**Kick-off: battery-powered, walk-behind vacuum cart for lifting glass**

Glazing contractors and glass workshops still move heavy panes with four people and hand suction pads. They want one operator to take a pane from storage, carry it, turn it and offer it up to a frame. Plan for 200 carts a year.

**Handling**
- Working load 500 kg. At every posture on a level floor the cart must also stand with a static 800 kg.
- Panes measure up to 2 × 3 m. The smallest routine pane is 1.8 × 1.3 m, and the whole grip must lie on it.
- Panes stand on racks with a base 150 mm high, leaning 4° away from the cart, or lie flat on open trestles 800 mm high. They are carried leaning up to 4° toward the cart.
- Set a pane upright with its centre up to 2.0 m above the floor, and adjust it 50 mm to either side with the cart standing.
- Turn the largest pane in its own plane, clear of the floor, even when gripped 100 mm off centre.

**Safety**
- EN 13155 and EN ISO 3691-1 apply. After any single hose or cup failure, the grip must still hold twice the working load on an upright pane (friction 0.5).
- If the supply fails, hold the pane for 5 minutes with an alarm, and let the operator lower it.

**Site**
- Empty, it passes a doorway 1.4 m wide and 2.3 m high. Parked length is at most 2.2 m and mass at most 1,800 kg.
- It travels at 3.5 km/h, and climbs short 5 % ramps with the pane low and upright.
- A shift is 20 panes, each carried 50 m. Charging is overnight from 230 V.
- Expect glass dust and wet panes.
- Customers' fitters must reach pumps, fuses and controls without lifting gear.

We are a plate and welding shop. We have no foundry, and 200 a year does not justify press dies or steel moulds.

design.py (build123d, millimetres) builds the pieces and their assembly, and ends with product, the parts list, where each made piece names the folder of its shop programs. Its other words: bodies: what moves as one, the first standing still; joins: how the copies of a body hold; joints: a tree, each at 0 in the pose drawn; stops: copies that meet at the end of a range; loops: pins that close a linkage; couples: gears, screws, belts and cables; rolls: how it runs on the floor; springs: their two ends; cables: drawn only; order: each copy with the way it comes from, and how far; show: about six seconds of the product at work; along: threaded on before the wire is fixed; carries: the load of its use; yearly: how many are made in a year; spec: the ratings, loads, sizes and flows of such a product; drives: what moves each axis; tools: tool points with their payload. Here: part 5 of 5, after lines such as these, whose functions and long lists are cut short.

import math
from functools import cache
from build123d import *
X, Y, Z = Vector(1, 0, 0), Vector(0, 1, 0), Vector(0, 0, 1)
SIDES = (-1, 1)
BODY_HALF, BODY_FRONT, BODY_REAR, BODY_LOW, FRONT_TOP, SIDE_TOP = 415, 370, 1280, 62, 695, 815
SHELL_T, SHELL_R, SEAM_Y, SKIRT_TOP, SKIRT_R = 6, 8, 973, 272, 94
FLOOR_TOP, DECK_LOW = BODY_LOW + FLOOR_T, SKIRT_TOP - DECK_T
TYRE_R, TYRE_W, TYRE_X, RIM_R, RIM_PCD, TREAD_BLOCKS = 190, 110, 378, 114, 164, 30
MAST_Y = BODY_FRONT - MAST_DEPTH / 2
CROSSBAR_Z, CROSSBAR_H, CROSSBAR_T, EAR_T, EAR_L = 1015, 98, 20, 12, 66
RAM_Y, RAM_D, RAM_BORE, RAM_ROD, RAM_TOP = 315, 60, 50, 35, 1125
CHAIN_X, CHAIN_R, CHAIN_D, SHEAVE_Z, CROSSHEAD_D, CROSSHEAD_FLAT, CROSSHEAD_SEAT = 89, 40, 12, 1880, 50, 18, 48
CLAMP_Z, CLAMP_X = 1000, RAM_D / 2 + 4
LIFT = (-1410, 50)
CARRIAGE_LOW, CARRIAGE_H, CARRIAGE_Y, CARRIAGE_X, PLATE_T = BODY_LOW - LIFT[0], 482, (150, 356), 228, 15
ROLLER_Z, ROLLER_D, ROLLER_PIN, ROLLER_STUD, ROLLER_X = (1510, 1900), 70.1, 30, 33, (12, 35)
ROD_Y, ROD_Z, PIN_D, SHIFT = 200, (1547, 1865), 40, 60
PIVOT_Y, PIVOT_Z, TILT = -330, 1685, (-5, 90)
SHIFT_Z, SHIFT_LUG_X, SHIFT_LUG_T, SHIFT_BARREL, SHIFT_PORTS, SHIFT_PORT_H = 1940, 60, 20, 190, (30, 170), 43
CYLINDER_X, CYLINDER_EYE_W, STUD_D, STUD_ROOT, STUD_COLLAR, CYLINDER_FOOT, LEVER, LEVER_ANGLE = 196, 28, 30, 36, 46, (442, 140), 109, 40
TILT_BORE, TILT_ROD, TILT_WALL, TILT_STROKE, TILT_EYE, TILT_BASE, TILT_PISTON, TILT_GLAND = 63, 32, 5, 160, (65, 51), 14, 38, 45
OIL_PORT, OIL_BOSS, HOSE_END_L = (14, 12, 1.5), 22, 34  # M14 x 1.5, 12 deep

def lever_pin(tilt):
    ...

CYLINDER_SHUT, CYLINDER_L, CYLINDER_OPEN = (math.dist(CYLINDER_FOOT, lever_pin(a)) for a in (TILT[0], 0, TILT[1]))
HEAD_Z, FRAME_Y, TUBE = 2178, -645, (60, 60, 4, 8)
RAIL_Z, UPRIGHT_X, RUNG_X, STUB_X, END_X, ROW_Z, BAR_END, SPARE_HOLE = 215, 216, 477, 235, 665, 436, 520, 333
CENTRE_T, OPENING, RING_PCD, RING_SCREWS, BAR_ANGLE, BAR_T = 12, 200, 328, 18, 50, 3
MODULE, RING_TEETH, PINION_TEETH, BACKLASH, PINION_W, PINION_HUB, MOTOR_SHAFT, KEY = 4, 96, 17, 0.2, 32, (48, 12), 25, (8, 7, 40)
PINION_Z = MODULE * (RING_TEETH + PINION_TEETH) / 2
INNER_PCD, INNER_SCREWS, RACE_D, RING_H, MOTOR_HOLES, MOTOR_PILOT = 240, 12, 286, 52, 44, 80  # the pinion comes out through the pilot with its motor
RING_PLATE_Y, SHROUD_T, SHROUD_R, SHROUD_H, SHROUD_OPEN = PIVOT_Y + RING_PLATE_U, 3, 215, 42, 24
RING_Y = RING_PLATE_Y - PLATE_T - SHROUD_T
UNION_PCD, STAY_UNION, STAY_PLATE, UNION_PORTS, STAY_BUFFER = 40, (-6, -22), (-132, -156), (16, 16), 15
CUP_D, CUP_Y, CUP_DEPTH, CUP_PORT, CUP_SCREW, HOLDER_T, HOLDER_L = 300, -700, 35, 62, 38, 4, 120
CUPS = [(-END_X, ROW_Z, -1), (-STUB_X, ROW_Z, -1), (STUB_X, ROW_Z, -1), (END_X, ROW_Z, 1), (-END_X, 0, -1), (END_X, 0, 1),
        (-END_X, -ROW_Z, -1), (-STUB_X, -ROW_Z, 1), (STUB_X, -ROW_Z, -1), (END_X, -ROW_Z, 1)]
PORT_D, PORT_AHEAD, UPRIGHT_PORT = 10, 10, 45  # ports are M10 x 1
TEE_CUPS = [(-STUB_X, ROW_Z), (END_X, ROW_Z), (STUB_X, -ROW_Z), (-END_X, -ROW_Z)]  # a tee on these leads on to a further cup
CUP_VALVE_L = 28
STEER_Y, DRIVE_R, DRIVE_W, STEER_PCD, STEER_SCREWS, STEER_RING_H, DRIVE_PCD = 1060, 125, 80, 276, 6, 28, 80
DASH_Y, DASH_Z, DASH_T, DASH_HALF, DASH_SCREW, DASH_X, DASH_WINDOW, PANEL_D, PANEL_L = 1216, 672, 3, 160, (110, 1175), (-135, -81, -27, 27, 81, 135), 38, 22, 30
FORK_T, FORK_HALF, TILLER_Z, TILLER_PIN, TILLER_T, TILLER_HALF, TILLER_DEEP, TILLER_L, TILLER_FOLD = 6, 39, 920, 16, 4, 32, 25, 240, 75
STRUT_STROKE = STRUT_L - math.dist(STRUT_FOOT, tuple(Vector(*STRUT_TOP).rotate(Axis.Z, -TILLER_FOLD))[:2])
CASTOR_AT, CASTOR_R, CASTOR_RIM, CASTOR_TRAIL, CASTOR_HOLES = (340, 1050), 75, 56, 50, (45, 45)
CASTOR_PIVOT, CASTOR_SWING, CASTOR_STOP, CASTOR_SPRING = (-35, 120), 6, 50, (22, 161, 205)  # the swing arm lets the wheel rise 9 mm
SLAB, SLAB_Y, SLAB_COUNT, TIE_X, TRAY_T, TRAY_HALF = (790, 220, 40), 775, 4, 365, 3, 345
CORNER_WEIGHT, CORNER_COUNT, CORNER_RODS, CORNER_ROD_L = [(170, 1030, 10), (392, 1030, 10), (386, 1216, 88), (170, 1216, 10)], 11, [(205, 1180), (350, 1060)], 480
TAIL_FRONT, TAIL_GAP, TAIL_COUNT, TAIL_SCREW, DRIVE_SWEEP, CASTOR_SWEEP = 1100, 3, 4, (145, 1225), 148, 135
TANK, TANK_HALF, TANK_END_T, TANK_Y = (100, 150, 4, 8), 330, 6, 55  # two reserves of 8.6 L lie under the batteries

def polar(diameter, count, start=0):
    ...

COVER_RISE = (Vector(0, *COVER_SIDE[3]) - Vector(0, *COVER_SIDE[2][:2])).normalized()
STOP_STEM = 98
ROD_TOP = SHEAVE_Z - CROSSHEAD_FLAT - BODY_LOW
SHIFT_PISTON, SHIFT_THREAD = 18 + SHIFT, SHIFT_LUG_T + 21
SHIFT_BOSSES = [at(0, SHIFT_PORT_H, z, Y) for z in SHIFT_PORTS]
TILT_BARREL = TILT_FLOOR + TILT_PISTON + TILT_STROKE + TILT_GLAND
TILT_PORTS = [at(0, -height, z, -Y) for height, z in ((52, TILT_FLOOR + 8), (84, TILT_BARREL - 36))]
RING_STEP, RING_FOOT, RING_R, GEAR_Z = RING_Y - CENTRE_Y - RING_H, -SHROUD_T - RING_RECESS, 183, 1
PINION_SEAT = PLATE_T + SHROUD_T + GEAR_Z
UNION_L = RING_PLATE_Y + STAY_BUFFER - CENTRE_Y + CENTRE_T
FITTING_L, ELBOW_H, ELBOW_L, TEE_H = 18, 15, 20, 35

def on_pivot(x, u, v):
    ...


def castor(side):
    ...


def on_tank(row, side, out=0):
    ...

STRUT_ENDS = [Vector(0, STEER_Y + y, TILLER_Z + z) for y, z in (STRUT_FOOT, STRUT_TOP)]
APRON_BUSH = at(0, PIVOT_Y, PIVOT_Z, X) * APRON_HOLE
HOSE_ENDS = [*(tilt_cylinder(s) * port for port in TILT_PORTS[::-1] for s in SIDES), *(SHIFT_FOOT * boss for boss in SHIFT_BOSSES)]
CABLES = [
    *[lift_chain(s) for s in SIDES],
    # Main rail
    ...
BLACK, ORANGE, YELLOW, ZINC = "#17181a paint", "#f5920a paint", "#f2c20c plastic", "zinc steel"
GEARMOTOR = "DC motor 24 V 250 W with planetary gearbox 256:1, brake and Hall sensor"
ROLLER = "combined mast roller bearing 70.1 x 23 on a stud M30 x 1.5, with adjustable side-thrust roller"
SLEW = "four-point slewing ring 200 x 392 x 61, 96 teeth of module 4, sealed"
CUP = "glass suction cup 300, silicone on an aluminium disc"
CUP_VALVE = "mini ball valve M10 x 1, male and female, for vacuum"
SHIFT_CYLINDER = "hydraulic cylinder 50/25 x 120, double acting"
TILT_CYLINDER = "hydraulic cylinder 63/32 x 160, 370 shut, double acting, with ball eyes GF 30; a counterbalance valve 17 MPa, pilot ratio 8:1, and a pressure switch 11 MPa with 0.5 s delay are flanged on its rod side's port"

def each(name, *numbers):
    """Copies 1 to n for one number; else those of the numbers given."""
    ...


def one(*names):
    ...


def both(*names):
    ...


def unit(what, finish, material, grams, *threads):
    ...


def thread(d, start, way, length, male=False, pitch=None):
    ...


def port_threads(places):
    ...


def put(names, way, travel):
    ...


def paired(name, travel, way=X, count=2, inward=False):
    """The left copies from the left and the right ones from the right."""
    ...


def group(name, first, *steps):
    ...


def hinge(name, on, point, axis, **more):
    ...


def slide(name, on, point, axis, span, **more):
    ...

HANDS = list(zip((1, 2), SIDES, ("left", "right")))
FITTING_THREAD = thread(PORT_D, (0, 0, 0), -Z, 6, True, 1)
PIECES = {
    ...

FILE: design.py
    "Main contactor": unit("main contactor 24 V 200 A, sealed, with terminal boots", "black plastic", "PBT-GF30 V0", 600),
    "Fuse holder": unit("fuse block 24 V with 200 A main fuse, 15 A and 20 A branch fuses, minus stud and splash cover", "black plastic", "PBT-GF30 V0", 180),
    "Arm fuse holder": unit("fuse block 24 V with 50 A and 5 A fuses, minus stud and splash cover", "black plastic", "PBT-GF30 V0", 150),
    "Radio receiver": unit("safety radio remote receiver 24 V 3 W, twelve channels, IP65, with two monitored stop contacts 8 A in series (PL d) and a handset with a stop button", "#e0b020 plastic", "PC V0", 450),
    "Horn": unit("disc horn 24 V 1.5 A, 105 dB, IP65, with two leads and a foot for two M6 screws", "#17181a paint", "steel", 200),
    "Stop switch": unit("emergency disconnect switch 24 V 250 A", "black plastic", "PBT-GF30 V0", 480, thread(8, (0, 0, STOP_STEM + 12), -Z, 12, True)),
    "Stop knob": unit("mushroom knob 50 with long shank, M8", "#e0281e plastic", "PA6", 45, thread(8, (0, 0, 0), Z, 13)),
    "Lift sensor": unit("inductive limit sensor 24 V, flush, 4 mm range, NPN break output, IP67", "black plastic", "PBT-GF30", 25),
    "Ram barrel": unit("hydraulic cylinder 50/35 x 730, single acting, with burst valve", BLACK, "steel", 9000, thread(12, (0, 0, 0), Z, 22)),
    "Ram rod": unit("hydraulic cylinder 50/35 x 730, single acting, with burst valve", "chrome", "steel", 6800, thread(20, (0, 0, ROD_TOP + 30), -Z, 30, True)),
    "Ram clamp": unit("U-bolt M8 for 60 mm tube", ZINC, "steel", 110, *[thread(8, (s * CLAMP_X, BODY_FRONT + CROSSBAR_T + 14 - RAM_Y, 0), -Y, 30, True) for s in SIDES]),
    "Chain anchor": unit("anchor bolt M12 for leaf chain BL434", "blackened steel", "steel", 140, thread(12, (0, 0, -50), Z, 85, True)),
    "Roller pin": unit(ROLLER, "steel", "steel", 710, thread(ROLLER_PIN, (0, 0, -ROLLER_STUD), Z, ROLLER_STUD - PLATE_T + 3, True, 1.5)),
    "Roller nut": unit("thin nut ISO 8675 M30 x 1.5", ZINC, "steel", 130, thread(ROLLER_PIN, (0, 0, 0), Z, 15, pitch=1.5)),
    "Mast roller": unit(ROLLER, "steel", "steel", 420),
    "Shift barrel": unit(SHIFT_CYLINDER, BLACK, "steel", 2000, thread(16, (0, 0, -36), Z, 36, True), *port_threads(SHIFT_BOSSES)),
    "Shift rod": unit(SHIFT_CYLINDER, "chrome", "steel", 1150, thread(16, (0, 0, CARRIAGE_X + SHIFT_LUG_X + SHIFT_THREAD), -Z, SHIFT_THREAD, True)),
    "Tilt barrel": unit(TILT_CYLINDER, BLACK, "steel", 4700, *port_threads(TILT_PORTS)),
    "Tilt rod": unit(TILT_CYLINDER, "chrome", "steel", 3100),
    "Hose end": unit("swaged hose end DN5, M14 x 1.5 male, yellow zinc", "brass", "steel", 50, thread(OIL_PORT[0], (0, 0, 0), -Z, 10, True, OIL_PORT[2])),
    "Slew inner ring": unit(SLEW, "blackened steel", "steel", 14500, *[thread(12, (x, y, RING_FOOT), Z, 30) for x, y in polar(INNER_PCD, INNER_SCREWS, 15)]),
    "Slew gear ring": unit(SLEW, "blackened steel", "steel", 17500, *[thread(16, (x, y, RING_STEP + RING_H), -Z, 34) for x, y in polar(RING_PCD, RING_SCREWS, BAR_ANGLE)]),
    "Rotation gearbox": unit(GEARMOTOR, "#6a6d72 paint", "steel", 4600),
    "Motor flange": unit(GEARMOTOR, "aluminium", "aluminium", 450),
    "Rotation motor": unit(GEARMOTOR, "#3a3d42 paint", "steel", 3750),
    "Rotation shaft": unit(GEARMOTOR, "steel", "steel", 550, thread(8, (0, 0, PINION_SEAT + PINION_W - 0.5), -Z, 19.5)),
    "Union rotor": unit("rotary union for vacuum, two passages", "steel", "steel", 750, *[thread(5, q, Z, 10) for q in polar(UNION_PCD, 4, -BAR_ANGLE)]),
    "Union stator": unit("rotary union for vacuum, two passages", BLACK, "aluminium", 320, *[thread(5, (0, -z, UNION_L), -Z, 9) for z in STAY_UNION]),
    "Cup disc": unit(CUP, "aluminium", "aluminium", 1400, *[thread(10, (0, s * CUP_SCREW, 0), Z, 13) for s in SIDES], thread(PORT_D, (CUP_PORT, 0, 0), Z, 16, pitch=1)),
    "Cup pad": unit(CUP, "#ececee plastic", "silicone", 800),
    "Cup strainer": unit(CUP, "stainless steel", "stainless steel", 15),
    "Cup valve": unit(CUP_VALVE, "chrome", "brass", 42, FITTING_THREAD, thread(PORT_D, (0, 0, CUP_VALVE_L), -Z, 8, pitch=1)),
    "Valve handle": unit(CUP_VALVE, "black plastic", "PA6", 2),
    **{name: unit("push-in fitting M10 x 1, straight", "chrome", "brass", 14, FITTING_THREAD) for name in ("Tank fitting", "Frame fitting")},
    **{name: unit("push-in fitting M10 x 1, swivel elbow", "chrome", "brass", 20, FITTING_THREAD) for name in ("Cup elbow", "Frame elbow")},
    "Cup tee": unit("push-in fitting M10 x 1, swivel run tee", "chrome", "brass", 26, FITTING_THREAD),
    "Drain plug": unit("screw plug DIN 908 M10 x 1 with bonded seal", "nickel", "brass", 7, thread(PORT_D, (0, 0, 0), -Z, 8, True, 1)),
    "Frame grommet": unit("sealing grommet for a 6 mm hose in a 12 mm hole", "black rubber", "rubber EPDM", 1),
}

BODIES = {
    "chassis": one("Mast foot"),
    "steer": one("Drive gearbox", "Traction motor", "Motor brake", "Steering yoke", "Steering finger", "Steering tongue", "Steering column", "Column key", "Tiller hub", "Tiller fork", "Tiller pin", "Fork bolt", "Strut nut", "Tiller sensor", "Sensor nut")
    + each("Yoke screw", 4) + both("Hub set screw", "Tiller circlip", "Strut spacer", "Lead bush"),
    "drive": one("Drive shaft", "Drive wheel") + each("Drive wheel screw", 5),
    "tiller": one("Tiller arm", "Tiller bolt", "Tiller head", "Belly button", "Horn button") + both("Tiller grip", "Direction wing", "Tiller head screw") + each("Lift button", 4) + each("Strut spacer", 3, 4) + ["Strut nut-2"],
    "gas spring rod": one("Gas spring rod"),
    "gas spring tube": one("Gas spring tube"),
    **{f"{hand} wheel": [f"{name}-{k}" for name in ("Wheel hub", "Front rim", "Front tyre")] + each("Wheel bearing outer", 2 * k - 1, 2 * k) + [copy for name in ("Wheel bolt", "Rim bolt") for copy in each(name, *range(5 * k - 4, 5 * k + 1))]
       for k, _, hand in HANDS},
    **{f"{hand} {body}": [f"{name}-{k}" for name in names] for k, _, hand in HANDS for body, names in (
        ("castor", ["Castor fork", "Castor spring"]), ("castor arm", ["Castor arm", "Castor axle"]), ("castor wheel", ["Castor hub", "Castor wheel"]), ("sheave", ["Sheave", "Sheave bearing outer", "Sheave circlip"]), ("tilt rod", ["Tilt rod"]))},
    **{f"{hand} tilt barrel": [f"Tilt barrel-{k}"] + each("Hose end", k, k + 2) for k, _, hand in HANDS},
    "ram": one("Ram rod", "Crosshead") + both("Sheave bearing inner", "Crosshead circlip"),
    "carriage": both("Carriage side", "Carriage bar", "Cross rod") + each("Roller pin", 4) + each("Roller nut", 4) + each("Rod set screw", 4) + one("Shift barrel", "Shift nut") + ["Line clamp-3"] + each("Line clamp screw", 5, 6) + each("Hose end", 5, 6)
    + [copy for name in ("Chain lug", "Chain anchor", "Anchor jam nut", "Anchor nut") for copy in each(name, 3, 4)],
    **{f"roller {k}": [f"Mast roller-{k}"] for k in range(1, 5)},
    "arm": both("Arm side", "Arm wall", "Arm stud", "Stud washer", "Stud bolt", "Driver screw") + one("Arm floor", "Shift lug", "Shift rod", "Arm power pack", "Arm switch box", "Rotation driver", "Arm lid") + each("Sleeve", 3) + each("Grease nipple", 3) + each("Bush", 6)
    + each("Arm unit screw", 4) + each("Lid screw", 4) + ["Shift nut-2"],
    "bracket": both("Tilt cheek", "Lever stud", "Keeper screw", "Stator screw", "Stay screw", "Stay buffer", "Vacuum valve", "Tilt switch screw") + each("Valve screw", 4) + ["Lead bush-3"]
    + each("Stud washer", 3, 4) + each("Stud bolt", 3, 4) + each("Inner ring screw", INNER_SCREWS) + each("Gearbox screw", 4)
    + each("Gear lid post", 4) + each("Gear lid screw", 4) + one("Gear lid", "Apron", "Ring plate", "Tilt pin", "Keeper plate", "Shroud plate", "Shroud band", "Pinion hood", "Slew inner ring", "Rotation gearbox", "Motor flange", "Rotation motor", "Union stator", "Union stay", "Tilt switch"),
    "pinion": one("Rotation shaft", "Key", "Pinion", "Pinion washer", "Pinion screw"),

    "head": one("Slew gear ring", "Centre plate", "Union bar", "Union rotor") + both("Frame rail", "Frame upright", "Frame rung", "End bar") + [copy for name, count in (
        ("Frame stub", 4), ("Rail end plate", 4), ("Clamp plate", 4), ("Clamp bolt", 16), ("Clamp nut", 16), ("Tube cap", 8), ("Rotor screw", 4), ("Ring screw", RING_SCREWS), ("Cup disc", 10), ("Cup pad", 10),
        ("Cup strainer", 10), ("Cup holder", 10), ("Cup screw", 20), ("Holder bolt", 10), ("Holder nut", 10), ("Cup valve", 10), ("Valve handle", 10), ("Cup elbow", 6), ("Cup tee", 4),
        ("Frame elbow", 4), ("Frame fitting", 4), ("Frame grommet", 8), ("Drain plug", 4)) for copy in each(name, count)],
}

# All welds are MAG fillet or butt welds; those of the cup frame's tubes run all round, and those of the tanks and the frame's uprights are leak-tested.
WELDS = [
    ("Floor plate-1", "Mast foot-1"), ("Body shell-1", "Mast foot-1"), ("Body shell-1", "Floor plate-1"), ("Bulkhead-1", "Floor plate-1"), ("Bulkhead-1", "Body shell-1"), ("Rear deck-1", "Bulkhead-1"), ("Rear deck-1", "Body shell-1"),
    ("Rear skirt-1", "Rear deck-1"), ("Rear skirt-1", "Body shell-1"), ("Ram saddle-1", "Mast crossbar-1"), ("Steering finger-1", "Steering yoke-1"), ("Steering tongue-1", "Steering yoke-1"), ("Steering column-1", "Steering finger-1"),
    ("Tiller hub-1", "Tiller fork-1"), ("Shift lug-1", "Sleeve-3"), ("Shroud band-1", "Shroud plate-1"), ("Pinion hood-1", "Shroud plate-1"),
    *[(a.format(k), b.format(k)) for k in (1, 2) for a, b in (
        ("Shelf ledge-{}", "Body shell-1"), ("Mast channel-{}", "Mast foot-1"), ("Mast channel-{}", "Body shell-1"), ("Leg plate-{}", "Mast channel-{}"), ("Leg plate-{}", "Body shell-1"),
        ("Wheel guard-{}", "Leg plate-{}"), ("Guard rim-{}", "Wheel guard-{}"), ("Leg cover-{}", "Wheel guard-{}"), ("Leg cover-{}", "Body shell-1"), ("Mast crossbar-1", "Mast channel-{}"),
        ("Crossbar ear-{}", "Mast channel-{}"), ("Chain lug-{}", "Mast crossbar-1"), ("Top bar-1", "Mast channel-{}"), ("Top bar end-{}", "Top bar-1"), ("Tank tube-{}", "Tank base-1"), ("Tank tube-{}", "Tank base-2"), ("Battery tray-1", "Tank tube-{}"), ("Battery stop-{}", "Battery tray-1"),
        ("Carriage bar-1", "Carriage side-{}"), ("Carriage bar-2", "Carriage side-{}"), ("Arm side-{}", "Arm floor-1"), ("Arm side-{}", "Arm wall-1"), ("Arm side-{}", "Arm wall-2"), ("Arm wall-{}", "Arm floor-1"),
        ("Sleeve-1", "Arm side-{}"), ("Sleeve-2", "Arm side-{}"), ("Sleeve-3", "Arm side-{}"), ("Arm stud-{}", "Arm side-{}"), ("Apron-1", "Tilt cheek-{}"), ("Ring plate-1", "Tilt cheek-{}"), ("Lever stud-{}", "Tilt cheek-{}"),
        ("Frame upright-{}", "Frame rail-1"), ("Frame upright-{}", "Frame rail-2"), ("Frame rung-{}", "Frame rail-1"), ("Frame rung-{}", "Frame rail-2"), ("Centre plate-1", "Frame rail-{}"), ("Centre plate-1", "Frame upright-{}"))],
    *[(f"Chain lug-{k}", "Carriage bar-1") for k in (3, 4)],
    *[(f"Tank lid-{k}", f"Tank tube-{(k + 1) // 2}") for k in range(1, 5)],
    *[(f"{name}-{k}", f"Frame rail-{2 - k % 2}") for name in ("Frame stub", "Rail end plate") for k in range(1, 5)],
]
PRESSED = [
    *[(f"Wheel bearing outer-{k}", f"Wheel hub-{(k + 1) // 2}") for k in range(1, 5)],
    *[(f"Sheave bearing outer-{k}", f"Sheave-{k}") for k in (1, 2)],
    *[(f"Bush-{k}", f"Sleeve-{(k + 1) // 2}") for k in range(1, 7)],
    *[(f"Tube cap-{k}", f"Frame stub-{k}") for k in range(1, 5)],
    *[(f"Tube cap-{k + 4}", f"End bar-{(k + 1) // 2}") for k in range(1, 5)],
    *[(copy, "Unit shelf-1") for copy in each("Shelf nut", 8) + each("Box nut", 6)],
    *[(f"Frame grommet-{k + first}", f"Frame {tube}-{(k + 1) // 2}") for first, tube in ((0, "rung"), (4, "rail")) for k in range(1, 5)],
    *[(f"Cover insert-{k}", "Rear cover-1") for k in (1, 2)],  # they are melted in
    ("Key-1", "Rotation shaft-1"), ("Column key-1", "Steering column-1"), ("Lead bush-1", "Steering yoke-1"), ("Lead bush-2", "Tiller fork-1"), ("Lead bush-3", "Apron-1"),
]
JOINS = [[*pair, "weld"] for pair in WELDS] + [[*pair, "press"] for pair in PRESSED] + [[f"{name}-{k}", cover, "crimp"] for name, cover in (("Hood nut", "Hood-1"), ("Cover nut", "Rear cover-1")) for k in range(1, 5)] + [
    ["Line grommet-1", "Mast channel-2", "glue"], *[[trim, "Bulkhead-1", "clamp"] for trim in both("Edge trim")],
    *[[*pair, "glue"] for pair in zip(both("Battery pad"), both("Battery stop"))], *[[seal, "Rear cover-1", "glue"] for seal in both("Seam seal")],
    *[[f"{clip} circlip-{k}", seat.format(k), "snap"] for k in (1, 2) for clip, seat in (("Tiller", "Tiller pin-1"), ("Crosshead", "Crosshead-1"), ("Sheave", "Sheave-{}"))]]

CYLINDER_WAY = (on_pivot(0, *lever_pin(0)) - on_pivot(0, *CYLINDER_FOOT)).normalized()
JOINTS = [
    hinge("steer", "chassis", (0, STEER_Y, SKIRT_TOP + 15), Z, range=[-90, 90], holds_by="hand"),
    hinge("drive", "steer", (-60, STEER_Y, DRIVE_R), X),
    hinge("tiller", "steer", (0, STEER_Y, TILLER_Z), -X, range=[0, TILLER_FOLD], holds_by="hand"),  # let go, it rises on its gas spring
    hinge("gas spring rod", "steer", STRUT_ENDS[0], X),
    slide("gas spring tube", "gas spring rod", (STRUT_ENDS[0] + STRUT_ENDS[1]) / 2, (STRUT_ENDS[1] - STRUT_ENDS[0]).normalized(), (-STRUT_STROKE, 0)),
    slide("lift", "chassis", (0, MAST_Y, sum(ROLLER_Z) / 2), Z, LIFT, moves="carriage"),
    slide("ram", "chassis", (0, RAM_Y, RAM_TOP - 20), Z, (LIFT[0] / 2, LIFT[1] / 2)),
    *[hinge(f"roller {k + 1}", "carriage", (s * (CARRIAGE_X + PLATE_T + sum(ROLLER_X) / 2), MAST_Y, z), X) for k, (s, z) in enumerate((s, z) for s in SIDES for z in ROLLER_Z)],
    slide("shift", "carriage", (0, ROD_Y, ROD_Z[1]), X, (-SHIFT, SHIFT), moves="arm"),
    hinge("tilt", "arm", on_pivot(0, 0, 0), X, range=list(TILT), moves="bracket"),
    hinge("rotate", "bracket", (0, RING_Y - RING_H / 2, HEAD_Z), Y, moves="head"),
    hinge("pinion", "bracket", (0, RING_PLATE_Y, HEAD_Z + PINION_Z), Y),
    *[joint for _, s, hand in HANDS for joint in (
        hinge(f"{hand} wheel", "chassis", (s * TYRE_X, 0, TYRE_R), X),
        hinge(f"{hand} castor", "chassis", (s * CASTOR_AT[0], CASTOR_AT[1], DECK_LOW - 22), Z),
        hinge(f"{hand} castor arm", f"{hand} castor", (castor(s) * Pos(0, *CASTOR_PIVOT)).position, -X, range=[0, CASTOR_SWING]),
        hinge(f"{hand} castor wheel", f"{hand} castor arm", (s * CASTOR_AT[0], CASTOR_AT[1] - CASTOR_TRAIL, CASTOR_R), X),
        hinge(f"{hand} sheave", "ram", (s * CHAIN_X, RAM_Y, SHEAVE_Z), X),
        hinge(f"{hand} tilt barrel", "arm", on_pivot(s * CYLINDER_X, *CYLINDER_FOOT), X),
        slide(f"{hand} tilt rod", f"{hand} tilt barrel", on_pivot(s * CYLINDER_X, *CYLINDER_FOOT) + CYLINDER_WAY * (TILT_BARREL - TILT_GLAND / 2), CYLINDER_WAY, (CYLINDER_SHUT - CYLINDER_L, CYLINDER_OPEN - CYLINDER_L)))],
]


def wheel_steps(k, s, hand):
    out, bolts, rings = s * X, range(5 * k - 4, 5 * k + 1), [[f"Wheel bearing {part}-{n}" for part in ("inner", "outer")] for n in (2 * k - 1, 2 * k)]
    return [put(f"Stub axle-{k}", out, 150), put(each("Axle screw", *range(6 * k - 5, 6 * k + 1)), out, 150),
            group(f"{hand} hub", f"Wheel hub-{k}", put(rings[0], -out, 30), put(rings[1], out, 40)), put(f"@{hand} hub", out, 130),
            put(f"Axle washer-{k}", out, 30), put(f"Axle end bolt-{k}", out, 50), put([f"Front rim-{k}", f"Front tyre-{k}", *each("Rim bolt", *bolts)], out, 140), put(each("Wheel bolt", *bolts), out, 80)]


def anchor_steps(k):
    return [group(f"anchor {k}", f"Chain anchor-{k}", put(f"Anchor jam nut-{k}", -Z, 90)), put(f"@anchor {k}", Z, 80), put(f"Anchor nut-{k}", -Z, 60)]


def cup_steps(k, x, z, s):
    fitting = f"Cup tee-{TEE_CUPS.index((x, z)) + 1}" if (x, z) in TEE_CUPS else f"Cup elbow-{sum(cup[:2] not in TEE_CUPS for cup in CUPS[:k])}"
    return [group(f"cup {k}", [f"{name}-{k}" for name in ("Cup disc", "Cup pad", "Cup strainer")], put([f"Cup valve-{k}", f"Valve handle-{k}"], Y, 30), put(f"Cup holder-{k}", Y, 50), put(each("Cup screw", 2 * k - 1, 2 * k), Y, 90)),
            put(f"@cup {k}", -Y, 90), put(f"Holder bolt-{k}", -s * X, 90), put(f"Holder nut-{k}", s * X, 30), put(fitting, Y, 30)]


ORDER = [
    # The chassis is welded, and then coated.
    {"put": one("Mast foot")}, put("Floor plate-1", Z, 30), put("Body shell-1", Z, 40), put("Bulkhead-1", Z, 760), put("Rear deck-1", Y, 100), put("Rear skirt-1", Y, 330), put(both("Shelf ledge"), Z, 560),
    put(both("Mast channel"), -Y, 130), *paired("Leg plate", 140), *paired("Wheel guard", 130), *paired("Guard rim", 20), *paired("Leg cover", 130),
    put("Mast crossbar-1", Y, 30), *paired("Crossbar ear", 20), put("Ram saddle-1", -Y, 110), put(both("Chain lug"), -Y, 110),
    group("top bar", "Top bar-1", *paired("Top bar end", 20)), put("@top bar", Y, 30),
    # Running gear
    *[step for hand in HANDS for step in wheel_steps(*hand)],
    put(one("Steering ring", "Drive gearbox", "Traction motor", "Motor brake", "Drive shaft"), Z, 780), put(each("Steering ring screw", STEER_SCREWS), Z, 60),
    {"put": one("Drive wheel"), "path": [[32, 0, 0], [0, 0, -260]]}, put(each("Drive wheel screw", 5), X, 60),
    *[put([f"{name}-{k}" for name in ("Castor plate", "Castor fork", "Castor arm", "Castor spring", "Castor axle", "Castor hub", "Castor wheel")], -Z, 260) for k in (1, 2)], put(each("Castor screw", 8), -Z, 280),
    group("yoke", "Steering yoke-1", put("Steering finger-1", Z, 20), put("Steering tongue-1", Z, 20), put("Steering column-1", Z, 30), put("Lead bush-1", -Z, 400)), put("@yoke", Z, 400), *paired("Yoke screw", 40, count=4),
    group("bridge", "Steering bridge-1", put(both("Steering stop"), -Z, 30)), put("@bridge", Z, 280), put(each("Bridge washer", 4), Y, 20), put(each("Bridge screw", 4), Y, 40),
    put("Flange bearing-1", Z, 160), put(both("Flange bearing washer"), Z, 20), put(both("Flange bearing screw"), Z, 50), put("Steering sensor-1", Z, 60), put("Sensor nut-3", Z, 60),
    group("dash", "Dash plate-1", put(one("Charge inlet", "Key switch", "Battery gauge", "Grip lamp", "Alarm sounder", "Lowering knob"), Y, 40), put(each("Inlet nut", len(DASH_X)), -Y, 60)), put("@dash", Y, 80), put(both("Dash screw"), Z, 30),
    # Counterweight, power pack and electrics
    *[put(copy, -Z, 200) for copy in each("Tail weight", TAIL_COUNT)], put(both("Tail screw"), -Z, 200), *[put(copy, Z, 760) for copy in each("Counterweight", SLAB_COUNT)],
    group("tanks", both("Tank base"), put(both("Tank tube"), Z, 20), put(each("Tank lid", 1, 3), -X, 80), put(each("Tank lid", 2, 4), X, 80), put("Battery tray-1", Z, 20), put(both("Battery stop"), Z, 40),
          *paired("Battery pad", 20, inward=True), put(each("Tank fitting", 1, 3), -X, 20), put(each("Tank fitting", 2, 4), X, 20)),
    put("@tanks", Z, 600), put(both("Tie rod"), Z, 600), put(both("Tie nut"), Z, 420),
    *[put(each("Corner weight", k, k + CORNER_COUNT), Z, 560) for k in range(1, CORNER_COUNT + 1)], put(each("Corner rod", 4), Z, 500), put(each("Corner nut", 4), Z, 40),
    put("Lift power pack-1", Z, 760), put(each("Power pack screw", 4), Z, 760), put("Creep sensor-1", Y, 40), {"put": ["Sensor nut-2"], "path": [[0, 40, 0], [0, 0, 360]]},
    group("shelf", "Unit shelf-1", put(each("Shelf nut", 6) + each("Box nut", 6), -Z, 40), put(each("Shelf nut", 7, 8), Z, 20), put("Charger-1", -Z, 40), put(each("Shelf unit screw", 7, 8), -Z, 90)),
    put("@shelf", Z, 320), put(each("Shelf screw", 4), Z, 250),
    put(both("Battery"), Z, 430), put("Battery bar-1", Z, 220), put(each("Tie nut", 3, 4), Z, 50),
    # What needs service goes in last, and comes out upward with all the ballast in place.
    put(both("Vacuum pump") + one("Traction controller", "Board box"), Z, 240), put(each("Shelf unit screw", 6), Z, 240),
    put(each("Board standoff", 6), Z, 240), put("Relay board-1", Z, 240), put(each("Board screw", 6), Z, 240), put("Box lid-1", Z, 180), put(each("Box screw", 4), Z, 180),
    put(one("Battery isolator", "Main contactor", "Fuse holder"), Z, 200), put(both("Isolator screw") + each("Bar unit screw", 4), Z, 200),
    put(one("Stop switch", "Arm fuse holder", "Radio receiver", "Horn"), Z, 40), put(both("Stop switch screw", "Arm fuse screw", "Receiver screw", "Horn screw"), Z, 100),
    put("Earth lug-1", Y, 40), put("Earth screw-1", Y, 40), put("Slope switch-1", Y, 40), put(both("Slope switch screw"), Y, 40), put(both("Edge trim"), Z, 30),
    # Ram, carriage and arm
    put(one("Ram barrel", "Ram rod"), Z, 1100), put("Ram screw-1", -Z, 40), put("Ram clamp-1", -Y, 140), put(both("Ram clamp nut"), Y, 30), *anchor_steps(1), *anchor_steps(2),
    group("carriage", "Carriage bar-1", *paired("Carriage side", 30), put("Carriage bar-2", Z, 100), put(each("Chain lug", 3, 4), Y, 110), *anchor_steps(3), *anchor_steps(4),
          *[put([f"Roller pin-{k}", f"Mast roller-{k}"], X if k > 2 else -X, 45) for k in range(1, 5)], *paired("Roller nut", 30, count=4, inward=True),
          group("arm", "Arm floor-1", put(both("Arm wall"), Z, 20), *paired("Arm side", 20), put(each("Sleeve", 3), X, 340), put("Shift lug-1", Z, 40), *paired("Arm stud", 30),
                put(each("Bush", 1, 3, 5), -X, 60), put(each("Bush", 2, 4, 6), X, 60), put("Grease nipple-1", -Z, 20), put(each("Grease nipple", 2, 3), -Y, 20),
                put(one("Arm power pack", "Arm switch box"), Z, 200), put(each("Arm unit screw", 4), -Z, 30), put("Rotation driver-1", Z, 200), put(both("Driver screw"), Z, 200),
                put("Arm lid-1", Z, 130), put(each("Lid screw", 4), Z, 30)),
          put("@arm", -Y, 120), put(both("Cross rod"), X, 500), put(each("Rod set screw", 4), -Y, 40), put(one("Shift barrel", "Shift rod"), Z, 50), *paired("Shift nut", 30)),
    put("@carriage", Z, 560),
    group("crosshead", "Crosshead-1", *[step for k, s, hand in HANDS for step in (
        group(f"{hand} sheave", f"Sheave-{k}", put([f"Sheave bearing inner-{k}", f"Sheave bearing outer-{k}"], s * X, 40), put(f"Sheave circlip-{k}", s * X, 20)),
        put(f"@{hand} sheave", s * X, 40), put(f"Crosshead circlip-{k}", s * X, 20))]),
    put("@crosshead", Z, 190), put(both("Mast stop"), Z, 60), *paired("Mast stop screw", 40, count=4), put("Lift sensor-1", Z, 30), put(both("Sensor screw"), Z, 40),
    put(one("Line grommet") + both("Line clamp"), Y, 30), put(each("Line clamp screw", 4), Y, 40), put("Line clamp-3", X, 80), put(each("Line clamp screw", 5, 6), X, 80),
    # Tilt bracket and rotation
    group("bracket", "Apron-1", *paired("Tilt cheek", 20), put("Ring plate-1", -Y, 20), *paired("Lever stud", 30),
          group("shroud", "Shroud plate-1", put("Shroud band-1", -Y, 20), put("Pinion hood-1", -Y, 50)), put("@shroud", -Y, 20),
          put(one("Slew inner ring", "Slew gear ring"), -Y, 60), put(each("Inner ring screw", INNER_SCREWS), Y, 60),
          group("gearmotor", one("Rotation gearbox", "Motor flange", "Rotation motor", "Rotation shaft"), put("Key-1", -Z, 20), put("Pinion-1", -Y, 60), put("Pinion washer-1", -Y, 20), put("Pinion screw-1", -Y, 40)),
          put(each("Gear lid post", 4), -Y, 60), put("@gearmotor", Y, 80), put(each("Gearbox screw", 4), Y, 40), put("Gear lid-1", -Y, 40), put(each("Gear lid screw", 4), -Y, 30),
          *paired("Vacuum valve", 40, inward=True), *paired("Valve screw", 70, count=4, inward=True), put("Tilt switch-1", -Y, 30), put(both("Tilt switch screw"), -Y, 40), put("Lead bush-3", (APRON_BUSH * Pos(0, 0, 1)).position - APRON_BUSH.position, 20)),
    put("@bracket", -Y, 240), put("Tilt pin-1", X, 400), put("Keeper plate-1", -Z, 30), put(both("Keeper screw"), X, 40),
    *[put([f"Tilt barrel-{k}", f"Tilt rod-{k}"], s * X, 80) for k, s, _ in HANDS],
    *[put(each(name, k, k + 2), s * X, 40) for name in ("Stud washer", "Stud bolt") for k, s, _ in HANDS], put(each("Hose end", 4), Plane(HOSE_ENDS[0]).z_dir, 30), put(each("Hose end", 5, 6), Z, 30),
    # Cup frame
    group("frame", "Centre plate-1", *paired("Frame upright", 20), *paired("Frame rail", 20, Z), put(both("Frame rung"), -Y, 80), put(each("Frame stub", 1, 3), -Z, 20), put(each("Frame stub", 2, 4), Z, 20),
          *paired("Rail end plate", 20, count=4), put(each("Drain plug", 4) + each("Frame grommet", 5, 6, 7, 8), Y, 20), put(each("Frame grommet", 1, 3), -X, 20), put(each("Frame grommet", 2, 4), X, 20)),
    put("@frame", -Y, 30), put([copy for copy in each("Ring screw", RING_SCREWS) if copy not in each("Ring screw", 1, 10)], -Y, 100),
    group("union", one("Union rotor", "Union stator"), put("Union bar-1", -Y, 20), put(each("Rotor screw", 4), -Y, 20)), put("@union", -Y, 160), put(each("Ring screw", 1, 10), -Y, 100),
    put(both("Stay buffer"), Y, 30), put("Union stay-1", Y, 40), put(both("Stator screw", "Stay screw"), Y, 30),
    put(each("Frame fitting", 1, 4), X, 25), put(each("Frame fitting", 2, 3), -X, 25), *paired("Frame elbow", 25, count=4, inward=True),
    *paired("End bar", 20), *paired("Clamp plate", 20, count=4), *paired("Clamp bolt", 100, count=16), *paired("Clamp nut", 25, count=16, inward=True),
    put(each("Tube cap", 1, 3, 5, 7), -Z, 30), put(each("Tube cap", 2, 4, 6, 8), Z, 30),
    *[step for k, cup in enumerate(CUPS, 1) for step in cup_steps(k, *cup)],
    # Tiller
    group("fork", "Tiller fork-1", put("Tiller hub-1", -Z, 20), put("Lead bush-2", Z, 100)), put("Column key-1", X, 20), put("@fork", Z, 70), put("Hub set screw-1", X, 20), put("Hub set screw-2", Y, 20),
    put("Tiller arm-1", Z, 70), put("Tiller pin-1", X, 100), *paired("Tiller circlip", 15), put(one("Gas spring rod", "Gas spring tube"), Y, 50), put(each("Strut spacer", 4), Y, 50),
    put(one("Fork bolt", "Tiller bolt"), X, 100), put(both("Strut nut"), -X, 25),
    put(one("Tiller head", "Belly button", "Horn button") + both("Tiller grip", "Direction wing") + each("Lift button", 4), Z, 70), put(both("Tiller head screw"), Y, 70), put("Tiller sensor-1", X, 30), put("Sensor nut-1", X, 40),
    # The covers go on last, and come off with the tiller in place.
    group("rear cover", "Rear cover-1", *paired("Cover nut", 20, count=4), put(both("Cover insert"), COVER_RISE.cross(X), 20), put(both("Seam seal"), -Y, 40)),
    put("@rear cover", Y, 420), put("Stop knob-1", Z, 50),
    group("hood", "Hood-1", *paired("Hood nut", 20, count=4)), {"put": ["@hood"], "path": [[0, 0, 150], [0, 25, 0], [-900, 0, 0]]}, *paired("Cover screw", 30, count=8),
    {"put": one("Slot lid"), "path": [[0, 0, 10], [0, -60, 0], [0, 0, 100]]}, put(both("Slot lid screw"), COVER_RISE.cross(X), 30),
]

product = {
    "name": "Vacuum glass lifting cart",
    "yearly": 200,
    "pieces": PIECES,
    "bodies": BODIES,
    "joins": JOINS,
    "joints": JOINTS,
    "stops": [
        {"joint": "steer", "at": 90, "between": ["Steering finger-1", "Steering stop-1"]},
        {"joint": "steer", "at": -90, "between": ["Steering finger-1", "Steering stop-2"]},
        {"joint": "tiller", "at": 0, "between": ["Tiller arm-1", "Strut spacer-1"]},
        {"joint": "tiller", "at": TILLER_FOLD, "between": ["Tiller arm-1", "Strut spacer-1"]},
        {"joint": "lift", "at": LIFT[0], "between": ["Carriage side-1", "Mast foot-1"]},
        {"joint": "lift", "at": LIFT[1], "between": ["Mast roller-2", "Mast stop-1"]},
        {"joint": "shift", "at": -SHIFT, "between": ["Shift rod-1", "Shift barrel-1"]},
        {"joint": "shift", "at": SHIFT, "between": ["Shift rod-1", "Shift barrel-1"]},
        *[{"joint": f"{hand} castor arm", "at": angle, "between": [f"Castor arm-{k}", f"Castor fork-{k}"]} for k, _, hand in HANDS for angle in (0, CASTOR_SWING)],
    ],
    "springs": [{"copy": f"Castor spring-{k}", **{end: [f"{hand} {body}", list((castor(s) * Pos(0, CASTOR_SPRING[0], z)).position)] for end, body, z in (("from", "castor arm", CASTOR_SPRING[1]), ("to", "castor", CASTOR_SPRING[2]))}}
                for k, s, hand in HANDS],
    "loops": [{"between": ["tiller", "gas spring tube"], "at": list(STRUT_ENDS[1]), "axis": [1, 0, 0]},
              *[{"between": ["bracket", f"{hand} tilt rod"], "at": list(on_pivot(s * CYLINDER_X, *lever_pin(0))), "axis": [1, 0, 0]} for _, s, hand in HANDS]],
    "couples": [
        {"follows": "ram", "drive": "lift", "ratio": 0.5, "cable": True},
        {"follows": "pinion", "drive": "rotate", "ratio": -RING_TEETH / PINION_TEETH, "between": ["Pinion-1", "Slew gear ring-1"]},
    ],
    # Travel: 4 N m x 30 x 0.9. Rotation: 0.8 N m x 256 x 0.65 x 96 / 17 at 14 A; its driver's limit of 20 A sets the peak. The arm's cylinders work at 14 MPa, and their relief valve opens at 16.
    # Lift: a 50 mm piston at 9.5 MPa, halved by the chains; its relief valve opens at 10 and so refuses more than about 620 kg. Shift and tilt: the rod sides, tilt on its shortest lever, 63 mm when leaning back;
    # at 53 degrees, where the load's moment is greatest, the lever is 108 mm and gives 7000 N m.
    # The cylinders' "brake" is their check or load-holding valve, and the tilt's figures are those of both cylinders together
    "drives": [
        {"joint": "drive", "by": ["Drive gearbox-1", "Drive shaft-1"], "rated": 108, "peak": 300, "speed": 510, "brake": True},
        {"joint": "lift", "by": ["Ram barrel-1", "Ram rod-1"], "rated": 9300, "peak": 9800, "speed": 80, "brake": True},
        {"joint": "shift", "by": ["Shift barrel-1", "Shift rod-1"], "rated": 20600, "peak": 23500, "speed": 20, "brake": True},
        {"joint": "tilt", "by": ["Tilt barrel-1", "Tilt rod-1"], "rated": 4050, "peak": 4650, "speed": 3, "brake": True},
        {"joint": "rotate", "by": ["Rotation gearbox-1", "Rotation shaft-1"], "rated": 750, "peak": 1070, "speed": 12, "brake": True},
    ],
    "tools": [{"on": "Centre plate-1", "at": [0, CUP_Y, HEAD_Z], "payload_kg": 500}],  # the working load, on a level floor
    "rolls": {"along": [0, -1, 0], "driven_by": "drive", "wheels": [["drive", "Drive wheel-1"], *[[f"{hand} {wheel}", f"{name}-{k}"] for k, _, hand in HANDS for wheel, name in (("wheel", "Front tyre"), ("castor wheel", "Castor wheel"))]]},
    "carries": [{"on": each("Cup disc", 10), "newtons": 7850}],  # the static proof load, 1.6 times the working load: the cart bears it and stands at every tilt
    "cables": CABLES,
    "order": ORDER,
    "show": [
        {"move": {"drive": 140, "tiller": 40, "lift": -700}, "seconds": 1.2},
        {"move": {"tilt": 90, "lift": -1100}, "seconds": 1.3},
        {"move": {"tilt": 0, "lift": -500, "drive": 0}, "seconds": 1.3},
        {"move": {"rotate": 180, "lift": 0, "shift": SHIFT, "steer": 45}, "seconds": 1.5},
        {"move": {"rotate": 0, "shift": 0, "steer": 0, "tiller": 0}, "seconds": 1.2},
    ],
    "spec": {"grams": 1400000, "volts": 24, "size": [2 * END_X + CUP_D, BODY_REAR - CUP_Y, HEAD_Z + ROW_Z + CUP_D / 2],
             "flows": [{"of": "air", "bar": 0.7, "bore": 4, **{mouth: list(on_tank(row, s, TANK_END_T + FITTING_L - 2).position) for mouth, s in (("in", 1), ("out", -1))}} for row in SIDES]},
}
